Our laboratories check how liquids wet processed wafers, and now cut wafers up to do it. We need a hand-operated contact angle goniometer for whole 200 mm wafers: a bench instrument that puts a drop on the wafer and films its outline against a light for our computer to measure.

1. Hold a notched 200 mm wafer, 0.725 mm thick (SEMI M1), or samples up to 0.5 kg. Any spot must come under the needle, centre to rim within 30 s of finger turning. Staff load with tweezers.
2. Use our USB 3 C-mount camera (39 x 38 x 42.5 mm) and zoom lens (46 mm diameter, 237 mm long, drop 150 mm from its nose). Focus adjusts 5 mm either way; the view goes from level to 2° down. Cover the optics, with the zoom ring in reach.
3. Steady, dimmable light behind the drop, at least 40 mm across.
4. Take stock 1 mL Luer syringes (barrel 6.4 to 7 mm, bore 4.7 mm), changed without tools. Drops of 1 to 10 µL, set within 0.5 µL; 300 µL per clamping. Liquids: water, diiodomethane, ethylene glycol.
5. The needle moves 45 mm up and down and 45 mm across the picture. A 4 N sideways touch on the dosing control must not rock it.
6. The sample rises to the drop, over 25 mm, and stays where it is left.
7. Clean room, 15 to 35 °C. Nothing may drip oil on the wafer.
8. 110 V, 60 Hz, C14 inlet, 25 W at most, IEC 61010-1. USB 3 type B socket for the computer.
9. Within 800 x 500 x 750 mm in every position, without leads; 25 kg at most. It must not tip under 30 N on the sample holder's edge, and must level on a bench 5 mm per metre out.
10. 200 a year, at a middle price. The maker is a precision machine shop with no budget for moulds or dies; fitters assemble by hand.

---

**What the line of sight fixes**

Camera, drop and light must share one line. I put it 269 mm above the bench, with x running from camera to light. The lens nose stands 150 mm from the drop, and the wafer has to travel through that gap. This decides most of the layout.

| Choice | Alternative | Why it loses | Chosen |
|---|---|---|---|
| Reaching any spot | Two crossed slides | With 100 mm of travel along the view, the holder's rim comes 203 mm from the needle, past the lens nose at 150 | One cross slide and a turning platen: the rim stays 103 mm from the needle's line |
| Carrying the needle | Portal across the stage | The platen sweeps 452 mm, so the legs would stand further apart than that | Two arms that rise from the light tower, 190 mm over their outer faces, and lean over the wafer |
| Stage drive | M6 x 1 screw | 100 turns from centre to rim | Two-start Tr8 x 4: 25 turns |
| Lift drive | M6 x 1 screw | It locks itself, but an 8 mm approach takes 8 turns for every drop | Rack and pinion, 18.8 mm a turn, with a friction brake |

The platen's rim passes 67 mm in front of the tower.

**A base heavy enough for an overhanging wafer**

The stage moves 123 mm either way, so the Ø206 platen's rim reaches 226 mm from the middle, while the feet stand at 66.5 mm. Weight holds the instrument down. Two stacked 11 mm plates give about 5.5 kg of a total of 18.9 kg. With an estimated 2.5 kg moving, (16.4 x 66.5 − 2.5 x 56.5) x 9.81 = 9.3 N m holds it, against 30 N x 160 mm = 4.8 N m.

Pedestal walls and arms are 8 mm plates set in notches in the base. Four M8 feet level it.

**Four slides of one pattern**

Stage, focus, needle height and needle cross each use two hardened rods, a carriage on four dry plastic bushes and a screw between two end blocks. The three small ones share their nut, knob and bushes, with M6 x 1 screws. Travels are 246, 50, 59 and 52 mm. The stage's steep thread doesn't lock; the slide is level, and friction at its thrust faces holds it.

Dry bushes need play, and play at the needle shows in the picture. In both needle carriages a 35 N spring therefore presses an acetal shoe on one rod, midway between the bushes. On the cross slide, less about 6 N of weight, (35 − 6) x 22 mm = 0.64 N m keeps the carriage seated. A 4 N touch at the thimble's top, 118 mm up, gives 0.47 N m. The price is a stiffer knob.

**Raising the wafer and keeping it there**

The lift is a 60° dovetail with 30 mm of travel. One brass strip is bonded as the fixed flank; the other is adjusted by six screws. About 18 N on the pinion's 3 mm radius is 0.054 N m. A 60 N wave spring on two nylon washers should hold about 0.10 N m, to be tested. A thumbscrew locks the slide.

The platen turns on two 6800 bearings, with an acetal ring for drag. Four slots, 16 mm wide and 3 mm deep, let tweezers under the wafer's edge.

**Looking slightly down**

The lens clamp sits on a cradle that runs on a curved dovetail of 75 mm radius. A worm on a sector of a 272-tooth wheel gives 1.3° a turn, and ±5° in all. It locks itself, and a spring takes up the backlash.

The tilt axis lies over the pedestal, so at 2° the view falls about 11 mm at the drop. Wafer and needle must follow it down. The lift therefore takes the wafer's face from 241 to 271 mm above the bench.

The hood reaches 178 mm back from the pedestal's middle, because the plug's screws come to 174 mm at the end of the focus travel with the camera tilted 5°. At 146 mm the plug and about 5 mm of the camera would stand out in focus. The hood's window runs 70 mm forward, 15 mm past the zoom ring in focus; at 41.5 mm it would show only about half of the ring.

**Dosing by micrometer**

A bought micrometer head pushes the plunger; two springs lift the carriage again. The bore's area is π/4 x 4.7² = 17.3 mm², so one 0.01 mm division doses 0.17 µL and the 25 mm stroke 434 µL. Jaws with 120° vees hold the barrel. Six turns of a thumbscrew open them to 7.3 mm, and the syringe comes out toward the camera. A second thumbscrew frees the plunger.

**Light and mains in one tower**

A board of 36 LEDs shines through a blue diffuser behind a Ø50 window. A linear driver gives a steady 0 to 116 mA, which is 2.8 W at 24 V. The tower's electrics sit on the rear panel, and are wired and tested before it goes in. Base, arms, cap and front panel each have an earth lead.

**Pieces that need no dies**

At 200 a year, plate, bar and sheet suit the shop.

| Pieces | Material | Process | What it asks of the shape |
|---|---|---|---|
| Base plates | aluminium 6061-T6 | milled, faced both sides | blind threads from below |
| Walls, arms, panels, bridge | aluminium 6061-T6 | laser-cut blanks, milled | flat outlines, threads in the edges |
| Slide beds, blocks, carriages | aluminium 6061-T6 | milled, reamed | rod and screw bores on one level |
| Lift and tilt ways | aluminium 6061-T6, anodised | milled; the cradle's flank on five axes | open ends for the cutter |
| Platen | aluminium 6061-T6 | laser-cut disc, faced, lapped, anodised | screw heads below the face |
| Worm, pinion, thumbscrews | stainless steel 303 | turned; pinion hobbed | run-out beside teeth and threads |
| Rack, sector, gibs | brass C360 | milled; teeth cut | plain bar sections |
| Worm block, pinion sleeve | phosphor bronze | milled; turned | reamed bores |
| Guide rods | hardened shaft steel | cut, chamfered | no steps |
| Hood | acrylic | laser-cut, bent hot | straight bends only |
| Drag ring; slide shoes | acetal | laser-cut; turned | plain discs and steps |

Bought: camera, lens, USB socket and lead, micrometer, syringe, needle, 24 V supply, inlet, potentiometer, bearings, bushes, wave springs, the stage's screw and nut, the lift's locking screw, and fasteners.

**Order of assembly**

1. Base, pads and feet; then arms, pedestal and bridge.
2. Rear panel with its electrics, then cap, earth leads and front panel.
3. Stage slide, lift, spindle and platen.
4. Focus slide, tilt, lens and camera, then the pedestal's last end panel.
5. Needle slides, dosing head and syringe; the hood last.

Each slide's end play is set by shifting an end block before its screws are tightened.

**Check against the brief**

| Need | Verdict |
|---|---|
| 1 Any spot; 30 s; 0.5 kg | Met: 123 mm of travel for a 100 mm radius; 25 s at one turn a second. The wafer lies on the platen by its weight alone. Brake under load to be tested |
| 2 Focus; view; cover | Met: 7.5 mm further back and more forward; ±5°. In focus the hood covers lens, camera and plug, and the whole zoom ring stands in its window |
| 3 Light 40 mm across | Met when level: 50 mm. Missed at 2° down: the view meets the window 17 mm below its middle, which leaves 8 mm of light underneath and 37 mm across. Window and lamp must sit 8 mm lower, for 47 mm at both angles. Evenness to be tested |
| 4 Drops; syringes | Met for setting and stroke: 0.17 µL a division, 434 µL. Not shown for the drop itself, as the plunger may stick and slip: its volume is to be measured. Water and ethylene glycol suit the syringe's PP and HDPE; diiodomethane can swell them, so it needs a soak test. Grip on other makers' barrels to be tested |
| 5 Needle travel; 4 N touch | Travel met: 59 and 52 mm. In the plane of the picture the carriages stay seated by calculation. No spring takes up the bushes' play along the view or about the vertical. Along the view the touch is missed: against its 0.47 N m only the head's weight seats the cross carriage, with at most 6 N x 34 mm = 0.20 N m. Before release both needle carriages need sprung shoes that press along the view too, on both rods; their force and room are to be worked out, and the knobs get stiffer still. With them in, rocking both ways and flexing of the arms are to be tested |
| 6 Lift 25 mm, stays put | Travel met: 30 mm. Holding to be tested |
| 7 No dripping oil | Met for the bushes above the wafer, which run dry. The film of grease on the screws and in the micrometer is to be tested. Shed particles, and the slides' play at 15 and 35 °C, aren't shown and have to be measured |
| 8 Mains; socket | Met: 100 to 240 V, 20 W at most, C14 and USB type B. Safety to IEC 61010-1 to be tested |
| 9 Room; mass; tipping; levelling | Met: 716 x 452 x 652 mm at the ends of travel; 18.9 kg; 9.3 against 4.8 N m; 2.5 mm needed at the feet, 7 mm there |
| 10 Middle price | Not costed: shop hours and bought pieces must be priced before release; no dies or moulds needed |

The model doesn't have the change to the needle carriages yet: they lack the shoes that press along the view. Nor are its window and lamp lowered.

Weak spots:

- Nothing but the operator's eye stops the needle from being driven into the wafer. Lift and needle ranges overlap, so the lift must go down first. This stays open: the height slide needs an adjustable lower stop and the lift an adjustable upper one, and neither is drawn yet.
- A syringe can be clamped with at most about 0.87 mL in it, and emptying it takes two clampings.
- The adjustable strips of lift and tilt need resetting as they wear.

design.py (build123d, millimetres) builds the pieces and their assembly, and ends with product, the parts list, where each made piece names the folder of its shop programs. Its other words: bodies: what moves as one, the first standing still; joins: how the copies of a body hold; joints: a tree, each at 0 in the pose drawn; after: joints that move first; holds_by: the pair that keeps a setting, or hand, or load; lifted: off the floor for this move; stops: copies that meet at the end of a range; couples: gears, screws, belts and cables; followers: pushed along until they touch; springs: their two ends; cables: drawn only; order: each copy with the way it comes from, and how far; show: about six seconds of the product at work; comes_out: pulls right out; along: threaded on before the wire is fixed; carries: the load of its use; yearly: how many are made in a year; spec: the ratings, loads, sizes and flows of such a product; turn: leaves its place by turning; drives: what moves each axis; tools: tool points with their payload; harnesses: wires and cables with their ends, holds and runs, cut to length. Part 1 of 5:

FILE: design.py
"""Contact angle goniometer with a stage for 200 mm wafers. x runs from the camera to the light, -y faces the operator."""

import math
from types import SimpleNamespace as Sizes

from build123d import *


# ---- Main places
STAGE_X = 44.5  # axis of needle and platen
AXIS_Z = 269  # optical axis
END_X, END_L = 245, 60  # middle and length of pedestal (-) and tower (+)

# ---- Base
BASE_L, BASE_W, PLATE_T, DECK_CHAMFER = 550, 190, 11, 1
FOOT_D, FOOT_H, FOOT_Y, FOOT_NECK, FOOT_R = 40, 40, 66.5, (33, 5), 2.5
SOLE_D, SOLE_T, SOLE_OUT = 32, 2, 1
STUD_M, STUD_L, STUD_IN, STUD_TAP = 8, 30, 15, 17
PAD_W = 57
BASE_Z = FOOT_H + PLATE_T
DECK_Z = BASE_Z + PLATE_T
PAD_HOLES = [(x, y) for x in (-18, 18) for y in (-18, 12)]
RELIEF_D = 3  # in the corners of the base's notches
SUB_HOLES = [(x, y) for x in (-190, -30, 190) for y in (-70, 70)]
BASE_SINK, BASE_TAP, STUD_ROOM = 5.5, 8, 6  # depths of the screws' seats, their threads, and the room over the studs
BED_PIN = Sizes(d=4, length=12, proud=5, at=60)  # two dowels hold the stage square to the optical axis

# ---- Pedestal and tower
SIDE_T = 8  # 2 of wall beside the threads in the plates' edges
SIDE_Y = BASE_W / 2 - SIDE_T  # inner face of side plates and arms
EDGE_IN = 4.5  # these screws, from the outer face: their countersinks keep 1.1 from the panels' edges
EDGE_Y = BASE_W / 2 - EDGE_IN
ROOT_X = 24.5  # screws into the base
ROOT_TAP, EDGE_TAP, BRIDGE_TAP = 12, 7.5, 8.5  # depths of the threads for side plates, panels and bridge
EDGE_GAP, LOOSE = 0.3, 0.4  # over a panel's edge, and across a piece that is only laid in
PEDESTAL_Z, PEDESTAL_PANEL_T = 209, 2.5
PEDESTAL_EDGE_Z = (97, 165)
SADDLE_Z, CHANNEL_W, CHANNEL_Z = 179.5, 50.6, 190.5
SADDLE_SIDE_X, SADDLE_SCREW_Z = 17.75, 203.5
SADDLE_END_HOLES = [(-60, SADDLE_SCREW_Z), (60, SADDLE_SCREW_Z), (-15, 185), (15, 185)]
PEDESTAL_PANEL_HOLES = [(y, z) for y in (-EDGE_Y, EDGE_Y) for z in PEDESTAL_EDGE_Z] + SADDLE_END_HOLES
TOWER_Z, TOWER_PANEL_T = 307, 6
TOWER_EDGE_Z = (82, 184.5, 287)
FRONT_X, REAR_X = END_X - END_L / 2, END_X + END_L / 2
INNER_X = REAR_X - TOWER_PANEL_T  # the face that carries the electrics
CAP_T, CAP_R = 8, 2
CAP_LUG_L, CAP_LUG_H, CAP_SCREW_Y = 14, 10, 60
ARM_TOP_Z, ARM_TIP_H, ARM_SLANT = 531, 67.5, 52.5
ARM_KNEE_X, ARM_THROAT_X, ARM_UPPER_R, ARM_LOWER_R = 173, 146.5, 40, 60
BRIDGE_X, BRIDGE_T, BRIDGE_SCREW_Z = 106.5, 5, 22.5
BRIDGE_Z = ARM_TOP_Z - ARM_TIP_H / 2
BRIDGE_PIN = Sizes(length=8, proud=2.5, room=0.5)  # a dowel in each arm's milled tip locates the bridge
NAMEPLATE, NAMEPLATE_R, NAMEPLATE_Z = (41, 24, 0.5), 3, 339

# ---- Rod slides. In a slide's own frame x runs toward the knob and z rises from the bed's underside.
# The stage's two-start Tr8 x 4 screw takes it from the wafer's middle to its rim in 25 turns; it lies level, and the friction of its thrust faces holds it.
STAGE = Sizes(length=330, width=70, bed=10, block_l=17, block_h=24, axis=12.5, carriage_l=50, gap=1.5, top=25, pad=0,
              rod=8, rod_y=23.5, rod_in=12, bush=(8, 10, 12), screw=8, pitch=2, lead=4, nut=(14, 20), bearing=(5, 7, 11), flange=11, shim=(5, 10),
              block_y=14, block_m=5, block_screw=25, block_sink=6, knob=(20, 19), stub=15, knob_m=4, knob_screw=6, knob_at=4.5,
              mount=(85, 12.5), mount_m=5, load=(17, 13), load_depth=12, shoe_side=0,
              rod_screw=(4, 6), rod_side=-1)  # the rods are locked from below
SMALL = dict(block_h=12, axis=6, gap=0.5, top=12.5, rod=6, rod_in=11, rod_screw=(2.5, 3), rod_side=1, bush=(6, 8, 10), screw=6, pitch=1, lead=1, nut=(9, 16), bearing=(4, 5.5, 10),
             flange=8, shim=(4, 8), block_m=4, block_screw=12, block_sink=4.5, knob=(9, 18), stub=10, knob_m=2.5, knob_screw=3, knob_at=5, mount_m=4, load_depth=0)
FOCUS = Sizes(length=128, width=50, bed=6, block_l=15, carriage_l=48, pad=2.5, rod_y=17.5, block_y=9.5, mount=(18, 9), load=(12, 9), shoe_side=0, **SMALL)
HEIGHT = Sizes(length=147, width=49, bed=5, block_l=16, carriage_l=56, pad=0, rod_y=17.5, block_y=9.5, mount=(20, 9), load=(11, 9), shoe_side=1, **SMALL)
CROSS = Sizes(length=124, width=56, bed=5, block_l=14, carriage_l=44, pad=2.5, rod_y=20, block_y=11.5, mount=(9, 11), load=(12, 10), shoe_side=-1, **SMALL)
# In both of the needle's carriages a sprung shoe bears on one rod, midway between its bushes, and holds them against it without play.
SHOE = Sizes(d=6, t=2.5, stem=(3.8, 3), bore=6.2)
SHOE_SPRING = Sizes(wire=1, outer=6, coils=4, free=9.5, fitted=7.5)  # 35 N: the head stays seated under 5 N on the thimble across the picture, but not yet along the view
PAD_L = 36  # raised seat of a carriage
FLAT, FLAT_FROM = 0.5, 1  # depth of the flat under a knob's set screw, and where it begins inside the knob
JOURNAL_ROOM, THREAD_ROOM, STUB_ROOM = 0.5, 1, 1  # round a lead screw in end block and carriage, and beyond its end in the knob
KNOB_GAP, END_PLAY, ROD_ROOM = 0.5, 0.02, 0.5  # a lead screw's end play is set by shifting an end block; the rods end short of their seats' floors
FLANGE_T, SHIM_T, THRUST_SINK = 1, 0.5, 2  # its shoulders bear on steel shims and the flanges of dry bushes, sunk in the end blocks
RUN, PRESS = 0.04, 0.02  # play of a running fit, and interference of a press fit, on the diameter
CHAMFER, JOURNAL_CHAMFER, LEAD_IN = 0.5, 0.3, 0.3  # on edges, shaft ends and the mouths of seats
BED_CHAMFER, BLOCK_SINK_D, BLOCK_HOLE_D = 1, 9.5, 2.4
SPARE_MOUNT_X, MOUNT_SINK = 141, (5.5, 10)
KNOB_GROOVE, KNOB_GROOVE_DEPTH, KNOB_HOLE_D = (8.5, 10.5), 1, 4.5
SCALE_L, TICK_W, TICK_DEPTH = 250, 0.3, 0.15
TICK_L = (4.5, 2, 2, 2, 2, 3, 2, 2, 2, 2)  # one centimetre of a scale
VERNIER_L, VERNIER_TICKS, VERNIER_TICK_L = 9, 11, (2.5, 1.5, 1.5, 1.5, 1.5)  # reads 0.1 mm
VERNIER = (VERNIER_TICK_L, VERNIER_TICKS, VERNIER_L / (VERNIER_TICKS - 1))

# ---- Lift
TABLE_W, TABLE_T, TABLE_HOLE = 60, 7, 25
SPACER, SPACER_R = (70, 60, 12), 5
SPACER_SINK, TABLE_SINK, UPRIGHT_TAP = 4.5, 4.2, 11  # depths of the screws' seats, and of the threads in column and slider
SPACER_Z = DECK_Z + STAGE.bed + STAGE.top
LIFT_Z = SPACER_Z + SPACER[2]
COLUMN_Z, COLUMN_H, COLUMN_BACK = LIFT_Z + TABLE_T, 77, 17
COLUMN_HOLES = [(-20, 9), (0, 11), (20, 9)]
DOVETAIL_H, DOVETAIL_HALF, GIB_W, WAY_GAP = 6, 18, 4, 0.3
GIB_ROOM = 0.3  # behind the adjustable gib of lift and tilt, for coatings and tolerances; the other flank is fixed
FLANK = math.tan(math.radians(30))  # of a 60 degree dovetail
GIB_SCREW_Z, GIB_SCREW_L, GIB_TAP, GIB_SEAT, SEAT_D = (3, 19, 35, 51, 59, 67), 6, 10, 22.3, 3.1
LIFT_DOWN, LIFT_UP = 22, 8
LIFT_ZERO = LIFT_DOWN + LIFT_UP + VERNIER_L  # scale and vernier run down from this height on slider and column, on the knob's side
SLIDER_Z, SLIDER_H, SLIDER_FRONT = COLUMN_Z + LIFT_DOWN, 78, 14.5
SLIDER_HOLES = [(-14, -8), (0, -10.5), (14, -8)]
MODULE, PRESSURE_ANGLE, BACKLASH = 0.5, 20, 0.06
PINION_TEETH, PINION_SHIFT, PINION_W, PINION_SHAFT, PINION_Z = 12, 0.4, 10, 6, 172  # 18.8 mm a turn
PINION_R = MODULE * PINION_TEETH / 2
PINION_TIP_R = PINION_R + (1 + PINION_SHIFT) * MODULE
RACK_W, RACK_L, RACK_Z, RACK_PITCH_Y, RACK_TOOTHED, RACK_SCREW_Z, RACK_END_T = 7, 56, 179, 5, 40, 24, 4.3
RACK_CHANNEL, RACK_TAP = (RACK_W + 1, RACK_PITCH_Y + 1), 7
PINION_Y = RACK_PITCH_Y + PINION_R + PINION_SHIFT * MODULE
PINION_BORE, PINION_BUSH, PINION_BUSH_X = 13, (5, 7, 5), -PINION_W / 2 - 1
COLLAR_D, COLLAR_X = 12.6, (15, 17)  # on the pinion, beyond the hob's run-out: it backs the inner friction washer and keeps the mesh's grease off it
SLEEVE_D, SLEEVE_T = 18, 3.5
SLEEVE_SEAT = PINION_BORE + 2 * PRESS  # u6 in H7
FRICTION_WASHER, FRICTION_SHIM = (6.4, 12, 1.6), (6, 12, SHIM_T)
LIFT_SPRING = Sizes(bore=9, d=12, free=4.3, fitted=2)  # 60 N on the washers hold 0.10 N m, against 0.05 from the laden lift
LIFT_SPRING_SEAT = (12.2, 1.5)  # in the knob's hub
SLEEVE_L = TABLE_W / 2 - COLLAR_X[1] - FRICTION_WASHER[2]
LIFT_KNOB_D, LIFT_KNOB_T, LIFT_HUB_L = 34, 7.5, 8
LIFT_SPRING_X = TABLE_W / 2 + SLEEVE_T + FRICTION_WASHER[2] + FRICTION_SHIM[2]
LIFT_KNOB_X = LIFT_SPRING_X + LIFT_SPRING.fitted - LIFT_SPRING_SEAT[1]
LIFT_STUB, LIFT_KNOB_SCREW_L, LIFT_KNOB_SCREW_Z, FRICTION_TAP = 10, 6, 5, 7  # the pinion shaft in its knob, the set screw there, and the thread in its end
LIFT_STOP_X, LIFT_STOP_Z, LIFT_STOP_SINK = -12, 160, 4.2
STOP_SLOT_W, STOP_SLOT_Y, STOP_SLOT_Z = 5, -4, (LIFT_STOP_Z - LIFT_UP - 2 - SLIDER_Z, LIFT_STOP_Z + LIFT_DOWN + 3 - SLIDER_Z)
LOCK_THUMB, LOCK_KNURL, LOCK_GAP = ((16, 3.5), (8, 6), 4, 20), (46, 0.6), 0.35  # DIN 464: head, collar, thread, length; half a turn locks the lift

# ---- Platen
TABLE_Z = SLIDER_Z + SLIDER_H
POST_Z, POST_H, POST_W, POST_R = TABLE_Z + TABLE_T, 22.5, 25, 3
BEARING = Sizes(bore=10, race=12.9, d=19, w=5)  # 6800: the pair bears a hand of 100 N on the platen's rim
BEARING_GAP, SHOULDER_D, SHOULDER_H, SHOULDER_BORE, SPACER_PLAY, SPACER_SCREW_L = 8, 12.8, 0.5, 17, 0.1, 3
BEARING_FLOOR, SPACER_SCREW_Z = POST_H - 2 * BEARING.w - BEARING_GAP, POST_H - BEARING.w - BEARING_GAP / 2
DRAG_RING, DRAG_SHIM, DRAG_PILOT_D = (20.2, 28, 1.5), (20, 28, 0.3), 19.9  # an acetal ring lies on the post, round a step of the hub
DRAG_WAVE = Sizes(bore=20.3, d=28, t=0.3, free=1.8, fitted=0.9)  # between two shims; 40 N on the ring hold the platen with 0.09 N m
HUB_GAP = DRAG_RING[2] + 2 * DRAG_SHIM[2] + DRAG_WAVE.fitted
KEY_HOLE_D, KEY_HOLE_X = 5, round(TABLE_HOLE * math.sqrt(2), 1)  # in the hub: a key passes them to the post's screws
SPINDLE_SHORT = 0.2  # the spindle ends inside the lower bearing, so that the cap clamps its ring
HUB_D, HUB_T, SPIGOT_D, SPIGOT_H, SPIGOT_ROOM, SPINDLE_CAP_T, SPINDLE_TAP = 82, 6, 20, 2, 0.5, 3, 10.5
PLATEN_Z, PLATEN_D, PLATEN_T = POST_Z + POST_H + HUB_GAP + HUB_T, 206, 8
PLATEN_SLOT_W, PLATEN_SLOT_DEPTH, PLATEN_SLOT_R = 16, 3, 37
PLATEN_CHAMFER, PLATEN_SINK = 1, (9.5, 0.5)
WAFER_D, WAFER_T, WAFER_NOTCH = 200, 0.725, 1  # SEMI M1

# ---- Camera tilt, lens and hood
TILT_W, TILT_PLATE_T = 60, 6.5
TILT_PLATE_Z = CHANNEL_Z + FOCUS.bed + FOCUS.top + FOCUS.pad
TILT_Z = TILT_PLATE_Z + TILT_PLATE_T
PIVOT_Z, WAY_R, TILT_RANGE = 298, 75, 5
RIDGE_R, RIDGE_HALF, GROOVE_HALF = WAY_R - DOVETAIL_H, 19, 25.5
NECK_H, TOE_H = 2, 2.5  # the root of the curved dovetail is square, and the toes of gib and cradle are cut back to clear it
GROOVE_R = RIDGE_R - 1  # floor of the cradle's groove: the round that the ball mill leaves in its corner clears the ridge
TILT_TICKS, TILT_TICK_L, TILT_INDEX_L = 21, 2.5, 1.2  # a degree apart
CRADLE_Z = 241  # its top
POCKET_R = 2
TILT_GIB_ANGLES, TILT_GIB_R, TILT_GIB_SEAT = (-18, 0, 18), 71.8, 23.8
DOG_D, DOG_L, DOG_SEAT_D = 2, 1.5, 2.1  # ISO 4028: by the screws' plain points the gib draws the cradle down on its way
TILT_HOLES = [(x, y) for x in (-20, 20) for y in (-15.5, 15.5)]
TILT_SEAT, WORM_BLOCK_SEAT = 4.5, 10.5  # of the screw heads
STOP_PIN_Y, STOP_PIN_L, PIN_D = 13, 14, 3  # pressed flush with the cradle's top
STOP_PIN_Z = CRADLE_Z - STOP_PIN_L
PIN_SWING = (PIVOT_Z - STOP_PIN_Z - 0.3) * math.sin(math.radians(TILT_RANGE)) + PIN_D / 2 * math.cos(math.radians(TILT_RANGE))
PIN_SLOT_W, PIN_SLOT_Z = 2 * PIN_D, STOP_PIN_Z - 1 - TILT_Z
WHEEL_TEETH, WORM_R, WORM_L, WORM_SHAFT, WORM_END_X, WORM_BUSH = 272, 4.5, 12, 6, 14, (4, 8, 8)
WORM_BUSH_X = WORM_END_X + 2  # the floor that the bush is pressed to
WHEEL_R = MODULE * WHEEL_TEETH / 2
WORM_Z, WORM_ROOM_W = PIVOT_Z - WHEEL_R - WORM_R, 2 * WORM_R + 2
LEAD_ANGLE = math.degrees(math.atan(MODULE / 2 / WORM_R))
WORM_BLOCK_L, WORM_BLOCK_W, WORM_BLOCK_Y, WORM_BLOCK_SINK_D, WORM_STUB, WORM_FLAT_L = 8, 20, 6.2, 6, 12, 10
WORM_SHOULDERS = (WORM_BLOCK_L - TILT_W / 2, WORM_END_X - 0.2)
SECTOR = Sizes(w=8, seat=8.3, length=25, ears=48, ear_t=3, screw_x=19.5)
TILT_WAVE = Sizes(bore=4.3, d=8, t=0.1, free=0.8, fitted=0.5)
PEG = Sizes(m=3, length=12, sink=6, x=-1.5, y=-9, slot=(18, 3.5))  # a screw in the cradle, which a spring beside the worm pushes
PEG_SLOT_Z = CRADLE_Z - PEG.sink - PEG.length - 1 - TILT_Z
SPRING_PLUG, SPRING_PLUG_TAP, SPRING_BORE_L = (5, 5), 7, 38
TILT_SPRING = Sizes(wire=0.5, outer=4, coils=28, free=41.5, fitted=TILT_W / 2 - SPRING_PLUG[1] - PEG.x - PEG.m / 2)  # 5 to 10 N keep the sector on one flank of the worm
TILT_KNOB_D, TILT_KNOB_L, TILT_KNOB_AT, TILT_KNOB_SCREW_L = 14, 17.5, 8, 5
TILT_KNOB_NECK, TILT_KNOB_GROOVE = (12, 5), (11, 10.5, 12)  # diameter and length; diameter, from and to
CLAMP_H, CLAMP_R, CLAMP_SCREW_Y, CLAMP_SEAT, CLAMP_SIDE_X = 56, 18, 25.5, 40.5, 19
CLAMP_SINK_D, CLAMP_SINK_Y = 8, 24.5
CLAMP_RELIEF, CLAMP_TAP = (4.5, 20), 6  # the screw holes are wider from below; depth of their threads in the cradle
CLAMP_PINS, CLAMP_PIN_L = [(-20, -17), (20, 17)], 8  # two dowels hold the lens in line with the focus slide
LIP_W, LIP_Z = 3, 44.3  # a land on the thin lip where these recesses run out of the shoulders
LENS_D = 46
CLAMP_BORE = LENS_D + 0.05
LENS_X = -325  # its C-mount flange
WORKING_DISTANCE = 150  # from its nose to the drop: in focus, the whole zoom ring stands in the hood's window
LENS_STEPS = [(LENS_D, 20), (43, 22.5), (LENS_D, 124), (40, 152.4), (44, 153.5), (35, 184), (38, 186.5), (41, 215), (42.5, 233), (36, 237)]  # diameter, and where it ends
ZOOM_FROM, ZOOM_RING, ZOOM_RANGE = 124.2, (40.1, LENS_D, 28), 60
LENS_GLASS_D, LENS_GLASS_IN, LIGHT_PATH_D = 28, 6, 20
C_MOUNT_D, C_MOUNT_PITCH, C_MOUNT_L, C_MOUNT_FLANGE = 25.4, 0.794, 4, 17.526  # C-mount, 1 in x 32
CAMERA, CAMERA_NECK_D, CAMERA_NECK_L = (39, 38, 42.5), 29, 15
CAMERA_BACK, CAMERA_NOTCH = -CAMERA_NECK_L - CAMERA[0], (8, 23, 35)
MICRO_B = Sizes(y=-11, z=-1, recess=(27, 8), sunk=2, shell=(12.2, 1.8, 5.5), locks=18, lock_depth=5)  # USB 3 micro-B with M2 locks, USB3 Vision
HOOD_X, HOOD_W, HOOD_H, HOOD_T, HOOD_R = (-178, 152), 84, 101, 2, 23  # from the pedestal's middle and top; it covers the camera's plug at the end of the focus travel
HOOD_FLANGE_Y, HOOD_FLANGE_R, HOOD_SCREW_Y, HOOD_HOLE_D = 58, 13.5, 52.5, 5
HOOD_WINDOW_X, HOOD_WINDOW_Y, HOOD_WINDOW_Z, HOOD_WINDOW_R = (-37, 70), 7, 17.5, 4
HOOD_THUMB, HOOD_TAP = ((16, 4.5), (10, 7), 4, 10), 10  # head, collar, thread, length; depth of the thread in the pedestal

# ---- Camera lead: behind the lens to a clip on the clamp, in a loop that rolls with the focus slide, and down the pedestal to a socket
LEAD_D = 4
PLUG = Sizes(length=26, w=7.5, high=12, boot_d=6, boot_l=14, boot_z=8)  # right-angled
CLIP = Sizes(bore=LEAD_D - 0.2, t=1, w=8, reach=8, x=-20, tap=5)
ANCHOR = Sizes(length=16, w=8, high=4, reach=8, x=22, y=35)  # x from the pedestal's middle
LEAD_SLOT_X, LEAD_SLOT_W = (-20, 7), 10  # the type A plug passes it
SOCKET = Sizes(z=100, flange=(26, 31, 3.5), t=2.5, hole=24, behind=33, screws=[(-9.5, 12), (9.5, -12)])  # D-size feed-through
USB_A, USB_B = (12.5, 5.1, 12), (8.5, 10.6, 9)  # USB 3 mouths: type A inside, type B outside

# ---- Dosing head; x from the needle's axis
HEAD_W, HEAD_R, HEAD_Z, HEAD_H = 40, 5, 416, 110
CROSS_X = BRIDGE_X - HEIGHT.bed - HEIGHT.top
BACK_X = CROSS_X - CROSS.bed - CROSS.top - CROSS.pad - STAGE_X
BODY_X, WEB_X, FORK_X, NOSE_X, HEEL_X = BACK_X - 8, 11, 14, -9, 6.5
BROW_H, HEAD_CHAMFER = 18, 0.8
BODY_HOLES = [(y, z) for y in (-7, 7) for z in (34, 81)]
FORK_Z, FORK_TOP, FORK_SLOT, FORK_SLOT_X, FORK_R, FORK_LEAD_IN = 7.5, 23, 14, 5.5, 4, 2
FORK_HOLES, FORK_TAP = [(-13, 15), (13, 15)], 7
DOSE_ROD, DOSE_ROD_Y, DOSE_ROD_Z = 5, 13, (FORK_Z, 105)
DOSE_ROD_SCREW_Z, DOSE_ROD_SCREW_L = (14.5, 101), 4
DOSE_BUSH, DOSE_BUSH_FLOOR, DOSE_ROD_HOLE_D = (5, 7, 8), 2, 5.4  # dry bushes; the springs bear on the floor under them
PUSHER_Z, PUSHER_H, PUSHER_BACK = 483.5, 20, 8.5
BALL_D, BALL_PROUD = 5, 1  # under the micrometer's spindle
SPRING = Sizes(wire=0.6, outer=7, coils=24, free=67, fitted=PUSHER_Z - HEAD_Z - FORK_TOP)
RETAINER = Sizes(w=13, t=2, high=18.5, reach=4.5, fork=6, fork_z=6, screw_z=13, adjust=2, tap=8)
JAW_THUMB, PLUNGER_THUMB = ((14, 7), (10, 8), 3, 23), ((14, 7.5), (10, 0.5), 3, 8)
TONGUE_W, JAW_Z, JAW_H, JAW_W, JAW_NOSE, JAW_BACK, JAW_GAP, JAW_OPEN = 4, 370, 44.5, 24, -7.5, 13.5, 0.3, 3
JAW_FINGER_H, JAW_R, JAW_SCREW_X, JAW_PIN_Z, JAW_GUIDE_D = 13, 2, 10, 16, PIN_D + 0.5
JAW_VEE = 120  # degrees; the seats take barrels of 6.4 to 7 within 0.2 of the axis
JAW_HEEL = 1.2  # a rib along the moving jaw's back edge
TONGUE_R = 1.5  # at its root
JAW_FIXING = Sizes(m=2.5, length=10, z=8, sink=3.8, sink_d=5)  # two screws hold the fixed jaw to the tongue
MICROMETER = Sizes(stem=10, stem_l=16, sleeve=14.5, sleeve_l=55, spindle=6.5, pitch=0.5, travel=25, edge=28.5)
THIMBLE = [(7.75, MICROMETER.edge), (8.5, 34.5), (8, 34.5), (8, 35.5), (8.5, 35.5), (8.5, 57), (8, 57), (8, 58), (9, 58), (9, 84), (8, 85.5), (4.25, 85.5), (4.25, 88.5), (1.5, 88.5), (1, 89.5), (0, 89.5)]
BARREL_D, BARREL_BORE, BARREL_L, BARREL_FLANGE = 6.7, 4.7, 88, (9, 16, 2)  # disposable, 1 mL, ISO 7886-1
VEE_APEX = BARREL_D / 2 / math.sin(math.radians(JAW_VEE / 2))
LUER_D, LUER_L, LUER_TAPER = 3.95, 8, 0.06  # ISO 80369-7; the diameter is the tip's
BUTTON_D, BUTTON_T = 9, 1.2  # the plunger's thumb rest
ANVIL_D, ANVIL_H = 8, 3.8  # under the plunger carriage; the retainer holds the thumb rest against it
HOOK_DROP = ANVIL_H + BUTTON_T
NEEDLE_D, NEEDLE_BORE, NEEDLE_Z, NEEDLE_HUB_L, NEEDLE_TIP = 0.51, 0.26, 271.5, 20, (2, 8.5)  # 25 gauge
NEEDLE_RIBS, NEEDLE_RIB_R, NEEDLE_RIB = 6, 2.6, (1.4, 0.7, 6)
BARREL_Z = JAW_Z + JAW_H - BARREL_L
# The syringe is filled and freed of air by hand. Two strokes empty it: one with its flange on the jaws, one with it on top of the syringe block.
PLUNGER_PROUD = 13  # over the flange when empty
PLUNGER_L = BARREL_L + PLUNGER_PROUD

# ---- Light and electrics; places on the rear panel are (y, z)
WINDOW_D = 50
DIFFUSER_D, DIFFUSER_T = 60, 3
LAMP_D, LAMP_HOLE, LAMP_STANDOFF = 66, 20.5, 20
BOARD_T, BOARD_HOLE_D, STANDOFF_THREAD_L = 1.6, 3.2, 6
LED_ROWS, LED_PITCH = 6, 6
LAMP_SEAL = Sizes(bore=52, cord=4, seat=(60, 2.7), gap=0.5)  # squeezed by a fifth against the diffuser, it keeps dust out of the lamp
LAMP_L = INNER_X - LAMP_STANDOFF - BOARD_T - FRONT_X - TOWER_PANEL_T - LAMP_SEAL.gap
DRIVER, DRIVER_HOLE, DRIVER_AT, DRIVER_STANDOFF = (70, 44), (31, 18), (0, 190), 8
SUPPLY, SUPPLY_HOLE, SUPPLY_AT = (62.5, 51, 28), 19.5, (-10, 128)
SUPPLY_TAP = 2  # no screw may go deeper into its base
SUPPLY_SCREW_L, SUPPLY_SEAT = 5, 3.4  # the heads' seats are measured from the panel's inner face: the screws enter 1.3 to 1.9
TERMINAL_L, TERMINAL_PITCH, TERMINAL_H = 14, 7.62, 15
COVER = Sizes(x=SUPPLY[0] / 2 - TERMINAL_L + 0.3, z=SUPPLY[2] - 0.5, t=1.2, lip=7)  # over the terminals; x and z are its hinge
INLET = Sizes(w=50, h=51.5, core=31, t=3, cut=(27.5, 47.5), wall=5, corner=2, screw=20, behind=24, tab=8, socket_y=-13.5, switch_y=14, tilt=9)  # IEC 60320 C14
INLET_TABS = {"L": (-7, INLET.socket_y - 2), "N": (7, INLET.socket_y - 2), "PE": (0, INLET.socket_y + 2)}
SWITCH_IN, SWITCH_OUT = ({"L": (-4, INLET.switch_y + y), "N": (4, INLET.switch_y + y)} for y in (-3.5, 3.5))
INLET_AT = (55, 125)
EARTH_STUDS = {(45, 78): 2, (-74, 118): 2, (74, 265): 2, (-74, 265): 1}  # place, and number of ring terminals
BOND_AT = (231, 20)  # x and y of the screw that earths the base
WALL_BOND = Sizes(x=235, y=-45, z=200, screw=6, tap=5.3, core=6.4)  # blind earth threads inside the arms (x, z) and under the cap (x, y)
FRONT_STUD = Sizes(at=(55, 225), m=4, length=10, flange=(5.5, 1), plain=2)  # ISO 13918 PT, inside the front panel
EARTH_NUT, EARTH_WASHER, RING_T = (4, 7, 3.2), (4.3, 8, 0.5), 0.8  # a washer and nut fix the stud, and each ring has its own, the inlet's first (IEC 61010-1)
RINGS_Z = EARTH_WASHER[2] + EARTH_NUT[2]
RING_PITCH = RINGS_Z + RING_T
DIMMER_AT, DIMMER_KNOB = (-70, 237.5), (25, 17)
DIMMER_WALL, DIMMER_TAB, DIMMER_TAB_D, DIMMER_TAB_DEPTH, DIMMER_BUSH_D, DIMMER_NUT_D = 3, 7.8, 3.2, 2, 7.3, 16
DIMMER_LUGS, DIMMER_LUG_Y, DIMMER_LUG_Z = {"low": -5, "wiper": 0, "high": 5}, -16.5, (-3.8, -3.3)
DIMMER_FLAT, DIMMER_SCREW_Z, DIMMER_SCREW_L = 1.5, 6.5, 5  # the shaft's flat, and the knob's set screw on it
TIE_MOUNT_W, TIE_MOUNT_H, TIE_MOUNTS = 19, 4.5, [(28, 105), (-55, 135)]

# ---- Screws by thread: coarse pitch, clearance hole, cap head's diameter, hexagon keys
PITCH = {2: 0.4, 2.5: 0.45, 3: 0.5, 4: 0.7, 5: 0.8, 6: 1, 8: 1.25}
CLEAR = {2: 2.4, 2.5: 2.9, 3: 3.4, 4: 4.5, 5: 5.5, 8: 9}
CAP_HEAD = {2: 3.8, 2.5: 4.5, 3: 5.5, 4: 7, 5: 8.5}
CAP_KEY = {2: 1.5, 2.5: 2, 3: 2.5, 4: 3, 5: 4}
SUNK_KEY = {2.5: 1.5, 3: 2, 4: 2.5, 5: 3}
SET_KEY = {2.5: 1.3, 3: 1.5, 4: 2, 5: 2.5, 8: 4}
SUNK_HEAD = 2.24  # ISO 10642, times the thread
REAM_STOCK, REAM_RUN_OUT, THREAD_RELIEF_L = 0.2, 0.6, 1.5
PIN_SLIP, PIN_ROOM = 0.02, 1  # play round a dowel's free end, and room over it

UP, DOWN, RIGHT, LEFT, FAR, NEAR = (0, 0, 1), (0, 0, -1), (1, 0, 0), (-1, 0, 0), (0, 1, 0), (0, -1, 0)
BOTH = (-1, 1)
ON = (Align.CENTER, Align.CENTER, Align.MIN)
UNDER = (Align.CENTER, Align.CENTER, Align.MAX)


# ---- Features. "out" is the way that the drilled face looks.

def at(point, out=UP, x_dir=None):
    return Plane(origin=point, x_dir=x_dir, z_dir=out).location


def four(x, y, z=0):
    return [(i * x, j * y, z) for i in BOTH for j in BOTH]


def span(size):
    return size if isinstance(size, tuple) else (-size / 2, size / 2)


def block(x, y, z, mode=Mode.ADD):
    """A box; each size is (from, to), or a length about zero."""
    (x0, x1), (y0, y1), (z0, z1) = (sorted(span(size)) for size in (x, y, z))
    with Locations((x0, y0, z0)):
        Box(x1 - x0, y1 - y0, z1 - z0, align=Align.MIN, mode=mode)


def drill(places, out, d, depth):
    with Locations(*[at(p, out) for p in places]):
        Cylinder(d / 2, depth, align=UNDER, mode=Mode.SUBTRACT)


def tap(places, out, m, depth):
    """Blind threads; the core hole goes two pitches deeper."""
    drill(places, out, m, depth)
    drill(places, out, m - PITCH[m], depth + 2 * PITCH[m])


def earth_thread(place, out):
    """It ends short of the wall's outer face."""
    drill([place], out, 4, WALL_BOND.tap)
    drill([place], out, 4 - PITCH[4], WALL_BOND.core)


def lead_in(places, out, d):
    with Locations(*[at(p, out) for p in places]):
        Cone(d / 2 - LEAD_IN, d / 2 + LEAD_IN, 2 * LEAD_IN, align=UNDER, mode=Mode.SUBTRACT)


def seat(places, out, d, depth):
    """H7 holes with a lead-in."""
    drill(places, out, d, depth)
    lead_in(places, out, d)


def ream(places, out, d, depth):
    """Blind seats; the pilot goes a little deeper."""
    seat(places, out, d, depth)
    drill(places, out, d - REAM_STOCK, depth + REAM_RUN_OUT)


def countersink(places, out, m, depth):
    drill(places, out, CLEAR[m], depth)
    with Locations(*[at(p, out) for p in places]):
        Cone(m / 2, SUNK_HEAD * m / 2, (SUNK_HEAD - 1) * m / 2, align=UNDER, mode=Mode.SUBTRACT)


def counterbore(places, out, m, depth, sink, d=None):
    drill(places, out, CLEAR[m], depth)
    drill(places, out, d or CAP_HEAD[m] + 1, sink)


def engrave(start, out, along, lengths, count, pitch=1):
    """A row of ticks from an edge, to the right of the way along it; their lengths repeat."""
    for length in sorted(set(lengths)):
        with Locations(at(start, out, along)), Locations(*[(k * pitch, -length / 2) for k in range(count) if lengths[k % len(lengths)] == length]):
            Box(TICK_W, length, 2 * TICK_DEPTH, mode=Mode.SUBTRACT)


def outline(points, plane=Plane.XZ):
    """A sketch through corner points; on XZ, the half section (r, z) of a turned piece."""
    turn = sum(a[0] * b[1] - b[0] * a[1] for a, b in zip(points, [*points[1:], points[0]]))
    with BuildSketch(plane) as sketch:
        Polygon(*(points if turn > 0 else points[::-1]), align=None)
    return sketch.sketch


def rounded(length, width, r, plane=Plane.XY):
    with BuildSketch(plane) as sketch:
        RectangleRounded(length, width, r)
    return sketch.sketch


def slot(length, width, plane):
    with BuildSketch(plane) as sketch:
        SlotOverall(length, width)
    return sketch.sketch


def hexagon(flats, z):
    with BuildSketch(Plane.XY.offset(z)) as sketch:
        RegularPolygon(flats / 2, 6, major_radius=False)
    return sketch.sketch


def tooth_gap(middle=0):
    """Corners (along, depth) of a gap of the basic rack, from above the tips to the root."""
    half = math.pi * MODULE / 4 + BACKLASH / 2
    lean = math.tan(math.radians(PRESSURE_ANGLE))
    return [(middle + side * (half - depth * lean), depth) for side, depth in ((-1, -1.25 * MODULE), (-1, 1.25 * MODULE), (1, 1.25 * MODULE), (1, -1.25 * MODULE))]


# ---- Standard parts

def shank(m, length):
    return [(0, -length), (0.38 * m, -length), (m / 2, 0.12 * m - length)]


def make_cap_screw(m, length):
    r = CAP_HEAD[m] / 2
    with BuildPart() as screw:
        revolve(outline([*shank(m, length), (m / 2, 0), (r, 0), (r, 0.9 * m), (0.9 * r, m), (0, m)]))
        extrude(hexagon(CAP_KEY[m], m), -0.55 * m, mode=Mode.SUBTRACT)
    return screw.part


def make_sunk_screw(m, length):
    with BuildPart() as screw:
        revolve(outline([*shank(m, length), (m / 2, (1 - SUNK_HEAD) * m / 2), (SUNK_HEAD * m / 2, 0), (0, 0)]))
        extrude(hexagon(SUNK_KEY[m], 0), -0.44 * m, mode=Mode.SUBTRACT)
    return screw.part


def make_set_screw(m, length):
    with BuildPart() as screw:
        revolve(outline([*shank(m, length), (m / 2, 0), (0, 0)]))
        extrude(hexagon(SET_KEY[m], 0), -0.39 * length, mode=Mode.SUBTRACT)
    return screw.part


def make_soft_set_screw(m, length):
    """With its nylon tip on z = 0."""
    with BuildPart() as screw:
        revolve(outline([(0, 0), (m / 4, 0), (m / 4, m / 4), (0.4 * m, m / 4), (m / 2, 0.35 * m), (m / 2, length), (0, length)]))
        extrude(hexagon(SET_KEY[m], length), -2, mode=Mode.SUBTRACT)
    return screw.part


def make_dog_screw(m, length):
    with BuildPart() as screw:
        revolve(outline([(0, -length), (DOG_D / 2, -length), (DOG_D / 2, DOG_L - length), *shank(m, length - DOG_L)[1:], (m / 2, 0), (0, 0)]))
        extrude(hexagon(SET_KEY[m], 0), -2, mode=Mode.SUBTRACT)
    return screw.part


def make_dowel(d, length):
    with BuildPart() as pin:
        Cylinder(d / 2, length, align=ON)
        chamfer(pin.edges().filter_by(GeomType.CIRCLE), 0.3)
    return pin.part


def make_ball(d):
    with BuildPart() as ball:
        Sphere(d / 2)
    return ball.part


def make_ring(bore, d, length):
    """A bush, washer or bearing ring."""
    with BuildPart() as ring:
        Cylinder(d / 2, length, align=ON)
        Hole(bore / 2)
    return ring.part


def make_rod_bush(bore, d, length):
    """Solid plastic, running dry. Pressed into H7 its bore is E10, which leaves 0.02 to 0.09 of play on an h6 rod."""
    return make_ring(bore + RUN, d, length)


def make_flanged_bush(bore, d, length, flange):
    """The thrust face of its flange lies on z = 0."""
    with BuildPart() as bush:
        Cylinder(d / 2, length, align=ON)
        Cylinder(flange / 2, FLANGE_T, align=ON)
        Hole(bore / 2)
    return bush.part


def make_wave_spring(wave):
    return make_ring(wave.bore, wave.d, wave.fitted)  # the room that its waves take when fitted


def coil_spring(spring):
    return make_ring(spring.outer - 2 * spring.wire, spring.outer, spring.fitted)  # the room that its coils take when fitted


def make_o_ring(bore, cord):
    with BuildPart() as ring:
        Torus((bore + cord) / 2, cord / 2)
    return ring.part


def make_nut(m, flats, high):
    with BuildPart() as nut:
        extrude(hexagon(flats, 0), high)
        Hole(m / 2)
    return nut.part


def make_weld_stud(stud):
    with BuildPart() as pin:
        Cylinder(stud.m / 2, stud.length, align=ON)
        chamfer(pin.edges().sort_by(Axis.Z)[-1], CHAMFER)
        Cylinder(stud.flange[0] / 2, stud.flange[1], align=ON)
    return pin.part


def make_standoff(length):
    with BuildPart() as standoff:
        Cylinder(3.25, length, align=ON)
        chamfer(standoff.edges().filter_by(GeomType.CIRCLE), 0.44)
        with BuildSketch():
            RegularPolygon(2.75, 6, major_radius=False, rotation=30)
        extrude(amount=length, mode=Mode.INTERSECT)
        revolve(outline([*shank(3, STANDOFF_THREAD_L), (1.5, -0.75), (1.175, -0.75), (1.175, 0), (0, 0)]))
        drill([(0, 0, length)], UP, 3, STANDOFF_THREAD_L)
    return standoff.part


# ---- Base

def make_base_plate():
    with BuildPart() as plate:
        block(BASE_L, BASE_W, (0, PLATE_T))
        chamfer(plate.edges().filter_by(Axis.X).group_by(Axis.Z)[-1], DECK_CHAMFER)
        with Locations(*four(END_X, SIDE_Y + SIDE_T / 2)):  # notches for the side plates and arms
            Box(END_L, SIDE_T, PLATE_T, align=ON, mode=Mode.SUBTRACT)
        drill(four(FRONT_X + RELIEF_D / 2, SIDE_Y), DOWN, RELIEF_D, PLATE_T)
        for j in BOTH:
            tap([(i * END_X + k * ROOT_X, j * SIDE_Y, PLATE_T / 2) for i in BOTH for k in BOTH], (0, j, 0), 4, ROOT_TAP)
        tap([(x, y, 0) for x, y in SUB_HOLES], DOWN, 5, BASE_TAP)
        tap([(i * END_X + x, j * (FOOT_Y + y), 0) for i in BOTH for j in BOTH for x, y in PAD_HOLES], DOWN, 4, BASE_TAP)
        drill(four(END_X, FOOT_Y), DOWN, CLEAR[STUD_M], STUD_ROOM)
        tap([(*BOND_AT, PLATE_T)], UP, 4, BASE_TAP)
        drill([(STAGE_X + x, y, z) for x, y, z in four(*STAGE.mount[::-1], PLATE_T)], UP, STAGE.mount_m, PLATE_T)
        ream([(STAGE_X, j * BED_PIN.at, PLATE_T) for j in BOTH], UP, BED_PIN.d - PRESS, BED_PIN.length - BED_PIN.proud)
    return plate.part


def make_sub_plate():
    with BuildPart() as plate:
        block(BASE_L - 2 * END_L, BASE_W, (0, PLATE_T))
        chamfer(plate.edges().filter_by(Axis.Z), CHAMFER)
        counterbore([(x, y, 0) for x, y in SUB_HOLES], DOWN, 5, PLATE_T, BASE_SINK)
    return plate.part


def make_corner_pad():
    with BuildPart() as pad:
        block(END_L, PAD_W, (0, PLATE_T))
        chamfer(pad.edges().filter_by(Axis.Z), CHAMFER)
        Hole(STUD_M / 2)
        counterbore([(x, y, 0) for x, y in PAD_HOLES], DOWN, 4, PLATE_T, BASE_SINK)
    return pad.part


def make_foot():
    high = FOOT_H - SOLE_OUT
    with BuildPart() as foot:
        with Locations((0, 0, -high)):
            Cylinder(FOOT_D / 2, high - FOOT_NECK[1], align=ON)
        chamfer(foot.edges().sort_by(Axis.Z)[-1], CHAMFER)
        fillet(foot.edges().sort_by(Axis.Z)[0], FOOT_R)
        Cylinder(FOOT_NECK[0] / 2, FOOT_NECK[1], align=UNDER)
        drill([(0, 0, -high)], DOWN, SOLE_D + LOOSE, SOLE_T - SOLE_OUT)
        tap([(0, 0, 0)], UP, STUD_M, STUD_TAP)
    return foot.part


def make_foot_pad():
    with BuildPart() as sole:
        Cylinder(SOLE_D / 2, SOLE_T, align=ON)
    return sole.part


# ---- Pedestal and tower. Side plates and arms have their outer face on y = 0, panels theirs on x = 0.

def make_pedestal_side():
    inner = END_L / 2 - PEDESTAL_PANEL_T
    with BuildPart() as side:
        block(END_L, (0, SIDE_T), (0, PLATE_T))
        block(2 * inner, (0, SIDE_T), (0, PEDESTAL_Z - BASE_Z))
        countersink([(i * x, 0, z) for i in BOTH for x, z in ((ROOT_X, PLATE_T / 2), (SADDLE_SIDE_X, SADDLE_SCREW_Z - BASE_Z))], NEAR, 4, SIDE_T)
        for i in BOTH:
            tap([(i * inner, EDGE_IN, z - BASE_Z) for z in PEDESTAL_EDGE_Z], (i, 0, 0), 3, EDGE_TAP)
    return side.part


def make_pedestal_socket_side():
    """The far side plate, which takes the USB socket."""
    with BuildPart() as side:
        add(make_pedestal_side())
        drill([(0, 0, SOCKET.z - BASE_Z)], NEAR, SOCKET.hole, SIDE_T)
        drill([(x, 0, SOCKET.z - BASE_Z + z) for x, z in SOCKET.screws], NEAR, 3, SIDE_T)
    return side.part


def make_pedestal_panel():
    high = PEDESTAL_Z - DECK_Z
    with BuildPart() as panel:
        block((0, PEDESTAL_PANEL_T), BASE_W, (0, high))
        block((0, PEDESTAL_PANEL_T), CHANNEL_W, (CHANNEL_Z - DECK_Z - EDGE_GAP, high), Mode.SUBTRACT)
        countersink([(0, y, z - DECK_Z) for y, z in PEDESTAL_PANEL_HOLES], LEFT, 3, PEDESTAL_PANEL_T)
    return panel.part


def make_pedestal_top():
    half, high = END_L / 2 - PEDESTAL_PANEL_T, PEDESTAL_Z - SADDLE_Z
    with BuildPart() as saddle:
        block(2 * half, 2 * SIDE_Y, (0, high))
        block(2 * half, CHANNEL_W, (CHANNEL_Z - SADDLE_Z, high), Mode.SUBTRACT)
        for i in BOTH:
            tap([(k * SADDLE_SIDE_X, i * SIDE_Y, SADDLE_SCREW_Z - SADDLE_Z) for k in BOTH], (0, i, 0), 4, ROOT_TAP)
            tap([(i * half, y, z - SADDLE_Z) for y, z in SADDLE_END_HOLES], (i, 0, 0), 3, EDGE_TAP)
        tap([(0, j * HOOD_SCREW_Y, high) for j in BOTH], UP, 4, HOOD_TAP)
        drill(four(*FOCUS.mount), DOWN, FOCUS.mount_m, high)
        extrude(slot(LEAD_SLOT_X[1] - LEAD_SLOT_X[0], LEAD_SLOT_W, Plane((sum(LEAD_SLOT_X) / 2, ANCHOR.y, 0))), high, mode=Mode.SUBTRACT)
        tap([(ANCHOR.x, ANCHOR.y, high)], UP, 3, EDGE_TAP)
    return saddle.part


def make_near_arm():
    slope = math.tan(math.radians(ARM_SLANT))
    tip_x, throat_z, half, inner = BRIDGE_X + BRIDGE_T - END_X, ARM_TOP_Z - ARM_TIP_H, END_L / 2, END_L / 2 - TOWER_PANEL_T
    upper = [(ARM_KNEE_X - END_X, ARM_TOP_Z - BASE_Z), (ARM_THROAT_X - END_X, throat_z - BASE_Z)]
    lower = [(x, z - (x - knee) * slope) for x, (knee, z) in zip((half, -half), upper)]
    rebate = [(half, 0), (half, PLATE_T), (inner, PLATE_T), (inner, TOWER_Z - BASE_Z + EDGE_GAP), (half, TOWER_Z - BASE_Z + EDGE_GAP)]
    with BuildPart() as arm:
        with BuildSketch(Plane.XZ) as sketch:
            Polygon(*rebate, lower[0], upper[0], (tip_x, upper[0][1]), (tip_x, upper[1][1]), upper[1], lower[1], *[(-x, z) for x, z in rebate[::-1]], align=None)
            for corners, r in ((upper, ARM_UPPER_R), (lower, ARM_LOWER_R)):
                fillet([v for v in sketch.vertices() if any(math.dist((v.X, v.Y), c) < 0.01 for c in corners)], r)
        extrude(amount=-SIDE_T)
        countersink([(i * ROOT_X, 0, PLATE_T / 2) for i in BOTH], NEAR, 4, SIDE_T)
        for i in BOTH:
            tap([(i * inner, EDGE_IN, z - BASE_Z) for z in TOWER_EDGE_Z], (i, 0, 0), 3, EDGE_TAP)
        tap([(tip_x, EDGE_IN, BRIDGE_Z + k * BRIDGE_SCREW_Z - BASE_Z) for k in BOTH], LEFT, 3, BRIDGE_TAP)
        seat([(tip_x, EDGE_IN, BRIDGE_Z - BASE_Z)], LEFT, PIN_D - PRESS, BRIDGE_PIN.length - BRIDGE_PIN.proud)
        earth_thread((WALL_BOND.x - END_X, SIDE_T, WALL_BOND.z - BASE_Z), FAR)
    return arm.part


def make_far_arm():
    with BuildPart() as arm:
        add(make_near_arm())
        mirror(about=Plane.XZ, mode=Mode.REPLACE)
    return arm.part


def make_bridge():
    with BuildPart() as bridge:
        block((0, BRIDGE_T), BASE_W, ARM_TIP_H)
        countersink([(0, y, z) for y, z, _ in four(EDGE_Y, BRIDGE_SCREW_Z)], LEFT, 3, BRIDGE_T)
        drill([(0, y, z) for z, y, _ in four(*HEIGHT.mount)], LEFT, HEIGHT.mount_m, BRIDGE_T)
        ream([(BRIDGE_T, j * EDGE_Y, 0) for j in BOTH], RIGHT, PIN_D + PIN_SLIP, BRIDGE_PIN.proud + BRIDGE_PIN.room)
    return bridge.part


def make_front_panel():
    with BuildPart() as panel:
        block((0, TOWER_PANEL_T), BASE_W, (0, TOWER_Z - DECK_Z))
        countersink([(0, j * EDGE_Y, z - DECK_Z) for j in BOTH for z in TOWER_EDGE_Z], LEFT, 3, TOWER_PANEL_T)
        window = [(TOWER_PANEL_T, 0, AXIS_Z - DECK_Z)]
        drill(window, RIGHT, WINDOW_D, TOWER_PANEL_T)
        drill(window, RIGHT, DIFFUSER_D + LOOSE, DIFFUSER_T)
    return panel.part

def make_rear_panel():
    def about(place, offsets=((0, 0),), x=0):
        return [(x, place[0] + o[0], place[1] + o[1] - DECK_Z) for o in offsets]

    with BuildPart() as panel:
        block((-TOWER_PANEL_T, 0), BASE_W, (0, TOWER_Z - DECK_Z))
        countersink([(0, j * EDGE_Y, z - DECK_Z) for j in BOTH for z in TOWER_EDGE_Z], RIGHT, 3, TOWER_PANEL_T)
        # Fixings of cap, lamp, supply, driver, earth studs and inlet
        countersink(about((0, TOWER_Z - CAP_LUG_H / 2), [(j * CAP_SCREW_Y, 0) for j in BOTH]) + about((0, AXIS_Z), four(LAMP_HOLE, LAMP_HOLE)), RIGHT, 3, TOWER_PANEL_T)
        counterbore(about(SUPPLY_AT, [(0, k * SUPPLY_HOLE) for k in BOTH]), RIGHT, 3, TOWER_PANEL_T, TOWER_PANEL_T - SUPPLY_SEAT)
        drill(about(DRIVER_AT, four(*DRIVER_HOLE)) + about(INLET_AT, [(j * INLET.screw, 0) for j in BOTH]), RIGHT, 3, TOWER_PANEL_T)
        countersink(about((0, 0), EARTH_STUDS), RIGHT, 4, TOWER_PANEL_T)
        extrude(rounded(*INLET.cut, INLET.corner, Plane(about(INLET_AT)[0], FAR, RIGHT)), -TOWER_PANEL_T, mode=Mode.SUBTRACT)
        extrude(rounded(INLET.core, INLET.h, INLET.corner, Plane(about(INLET_AT, x=-INLET.wall)[0], FAR, LEFT)), TOWER_PANEL_T, mode=Mode.SUBTRACT)
        # Bush, nut and locating tab of the potentiometer
        drill(about(DIMMER_AT), RIGHT, DIMMER_BUSH_D, TOWER_PANEL_T)
        drill(about(DIMMER_AT), RIGHT, DIMMER_NUT_D, TOWER_PANEL_T - DIMMER_WALL)
        drill(about(DIMMER_AT, [(DIMMER_TAB, 0)], -TOWER_PANEL_T), LEFT, DIMMER_TAB_D, DIMMER_TAB_DEPTH)
    return panel.part


def make_tower_cap():
    inner = END_L / 2 - TOWER_PANEL_T
    with BuildPart() as cap:
        block(END_L, 2 * SIDE_Y - LOOSE, (0, CAP_T))
        fillet(cap.edges().filter_by(Axis.Y).group_by(Axis.Z)[-1], CAP_R)
        block((inner - CAP_LUG_L, inner), 2 * SIDE_Y - LOOSE, (-CAP_LUG_H, 0))
        tap([(inner, j * CAP_SCREW_Y, -CAP_LUG_H / 2) for j in BOTH], RIGHT, 3, EDGE_TAP)
        earth_thread((WALL_BOND.x - END_X, WALL_BOND.y, 0), DOWN)
    return cap.part


def make_nameplate():
    with BuildPart() as plate:
        extrude(rounded(*NAMEPLATE[:2], NAMEPLATE_R), NAMEPLATE[2])
    return plate.part


# ---- Rod slides; s is STAGE, FOCUS, HEIGHT or CROSS

def room(s):
    """From the middle to an end block."""
    return s.length / 2 - s.block_l


def travel(s):
    return room(s) - s.carriage_l / 2


def screw_shoulder(s):
    """From the middle of a lead screw to a shoulder."""
    return room(s) + THRUST_SINK - FLANGE_T - SHIM_T - END_PLAY


def shoe_floor(s):
    """From the lead screw to the seat of the shoe's spring."""
    return s.rod_y - s.rod / 2 - SHOE.t - SHOE_SPRING.fitted


def slide_bed(s):
    with BuildPart() as bed:
        block(s.length, s.width, (0, s.bed))
        drill(four(room(s) + s.block_l / 2, s.block_y), DOWN, s.block_m, s.bed)
        if s is not STAGE:
            chamfer(bed.edges().filter_by(Axis.X).group_by(Axis.Z)[-1], BED_CHAMFER)
            countersink(four(*s.mount, s.bed), UP, s.mount_m, s.bed)
    return bed.part


def slide_block(s, middle_hole=True):
    """Its inner face lies on x = 0."""
    middle = s.block_l / 2
    with BuildPart() as end:
        block((0, s.block_l), s.width, (0, s.block_h))
        chamfer(end.edges().group_by(Axis.Z)[-1], CHAMFER)
        ream([(0, j * s.rod_y, s.axis) for j in BOTH], LEFT, s.rod, s.rod_in)
        drill([(0, 0, s.axis)], LEFT, s.flange + JOURNAL_ROOM, THRUST_SINK)
        ream([(THRUST_SINK, 0, s.axis)], LEFT, *s.bearing[1:])
        drill([(0, 0, s.axis)], LEFT, s.bearing[0] + JOURNAL_ROOM, s.block_l)
        counterbore([(middle, j * s.block_y, s.block_h) for j in BOTH], UP, s.block_m, s.block_h, s.block_sink, BLOCK_SINK_D)
        if middle_hole:
            drill([(middle, 0, s.block_h)], UP, BLOCK_HOLE_D, s.block_h - s.axis)
        drill([(middle, j * s.rod_y, s.axis + s.rod_side * s.block_h) for j in BOTH], (0, 0, s.rod_side), s.rod_screw[0], s.block_h)
    return end.part


def slide_carriage(s):
    """z = 0 is the bed's top."""
    half = s.carriage_l / 2
    with BuildPart() as carriage:
        block(s.carriage_l, s.width, (s.gap, s.top))
        if s.pad:
            block(PAD_L, s.width, (s.top, s.top + s.pad))
        seat([(-half, j * s.rod_y, s.axis) for j in BOTH], LEFT, s.bush[1], s.carriage_l)
        lead_in([(half, j * s.rod_y, s.axis) for j in BOTH], RIGHT, s.bush[1])
        drill([(half, 0, s.axis)], RIGHT, s.screw + THREAD_ROOM, s.carriage_l)
        ream([(-half, 0, s.axis)], LEFT, *s.nut)
        if s.shoe_side:
            drill([(0, s.shoe_side * s.width / 2, s.axis)], (0, s.shoe_side, 0), SHOE.bore, s.width / 2 - shoe_floor(s))
        if s.load_depth:
            tap(four(*s.load, s.top), UP, 4, s.load_depth)
        else:
            drill(four(*s.load), DOWN, 4, s.top + s.pad)
    return carriage.part


def rod(d, length):
    """Hardened shaft, h6 as sold."""
    with BuildPart() as shaft:
        Cylinder(d / 2, length)
        chamfer(shaft.edges().filter_by(GeomType.CIRCLE), CHAMFER)
    return shaft.part


def slide_rod(s):
    return rod(s.rod, 2 * (room(s) + s.rod_in - ROD_ROOM))


def slide_screw(s):
    """Its shoulders lie between the thrust shims in the end blocks."""
    r, journal, shoulder = s.screw / 2, (s.bearing[0] - RUN) / 2, screw_shoulder(s)
    tail, nose = FLANGE_T - THRUST_SINK - room(s) - s.bearing[2], s.length / 2 + KNOB_GAP + s.stub
    with BuildPart() as screw:
        revolve(outline([(0, tail), (journal - JOURNAL_CHAMFER, tail), (journal, tail + JOURNAL_CHAMFER), (journal, -shoulder), (r - CHAMFER, -shoulder), (r, CHAMFER - shoulder),
                         (r, shoulder - CHAMFER), (r - CHAMFER, shoulder), (journal, shoulder), (journal, nose - JOURNAL_CHAMFER), (journal - JOURNAL_CHAMFER, nose), (0, nose)]))
        block((-r, FLAT - s.bearing[0] / 2), s.screw, (nose - s.stub + FLAT_FROM, nose), Mode.SUBTRACT)
    return screw.part


def slide_nut(s):
    """Bonded in the carriage with retaining compound."""
    with BuildPart() as nut:
        Cylinder((s.nut[0] - RUN) / 2, s.nut[1], align=ON)
        chamfer(nut.edges().filter_by(GeomType.CIRCLE), CHAMFER)
        Hole(s.screw / 2)
    return nut.part


def slide_knob(s):
    d, length = s.knob
    with BuildPart() as knob:
        Cylinder(d / 2, length, align=ON)
        chamfer(knob.edges().filter_by(GeomType.CIRCLE), CHAMFER)
        ream([(0, 0, 0)], DOWN, s.bearing[0], s.stub + STUB_ROOM)
        drill([(-d / 2, 0, s.knob_at)], LEFT, s.knob_m, d / 2)
    return knob.part
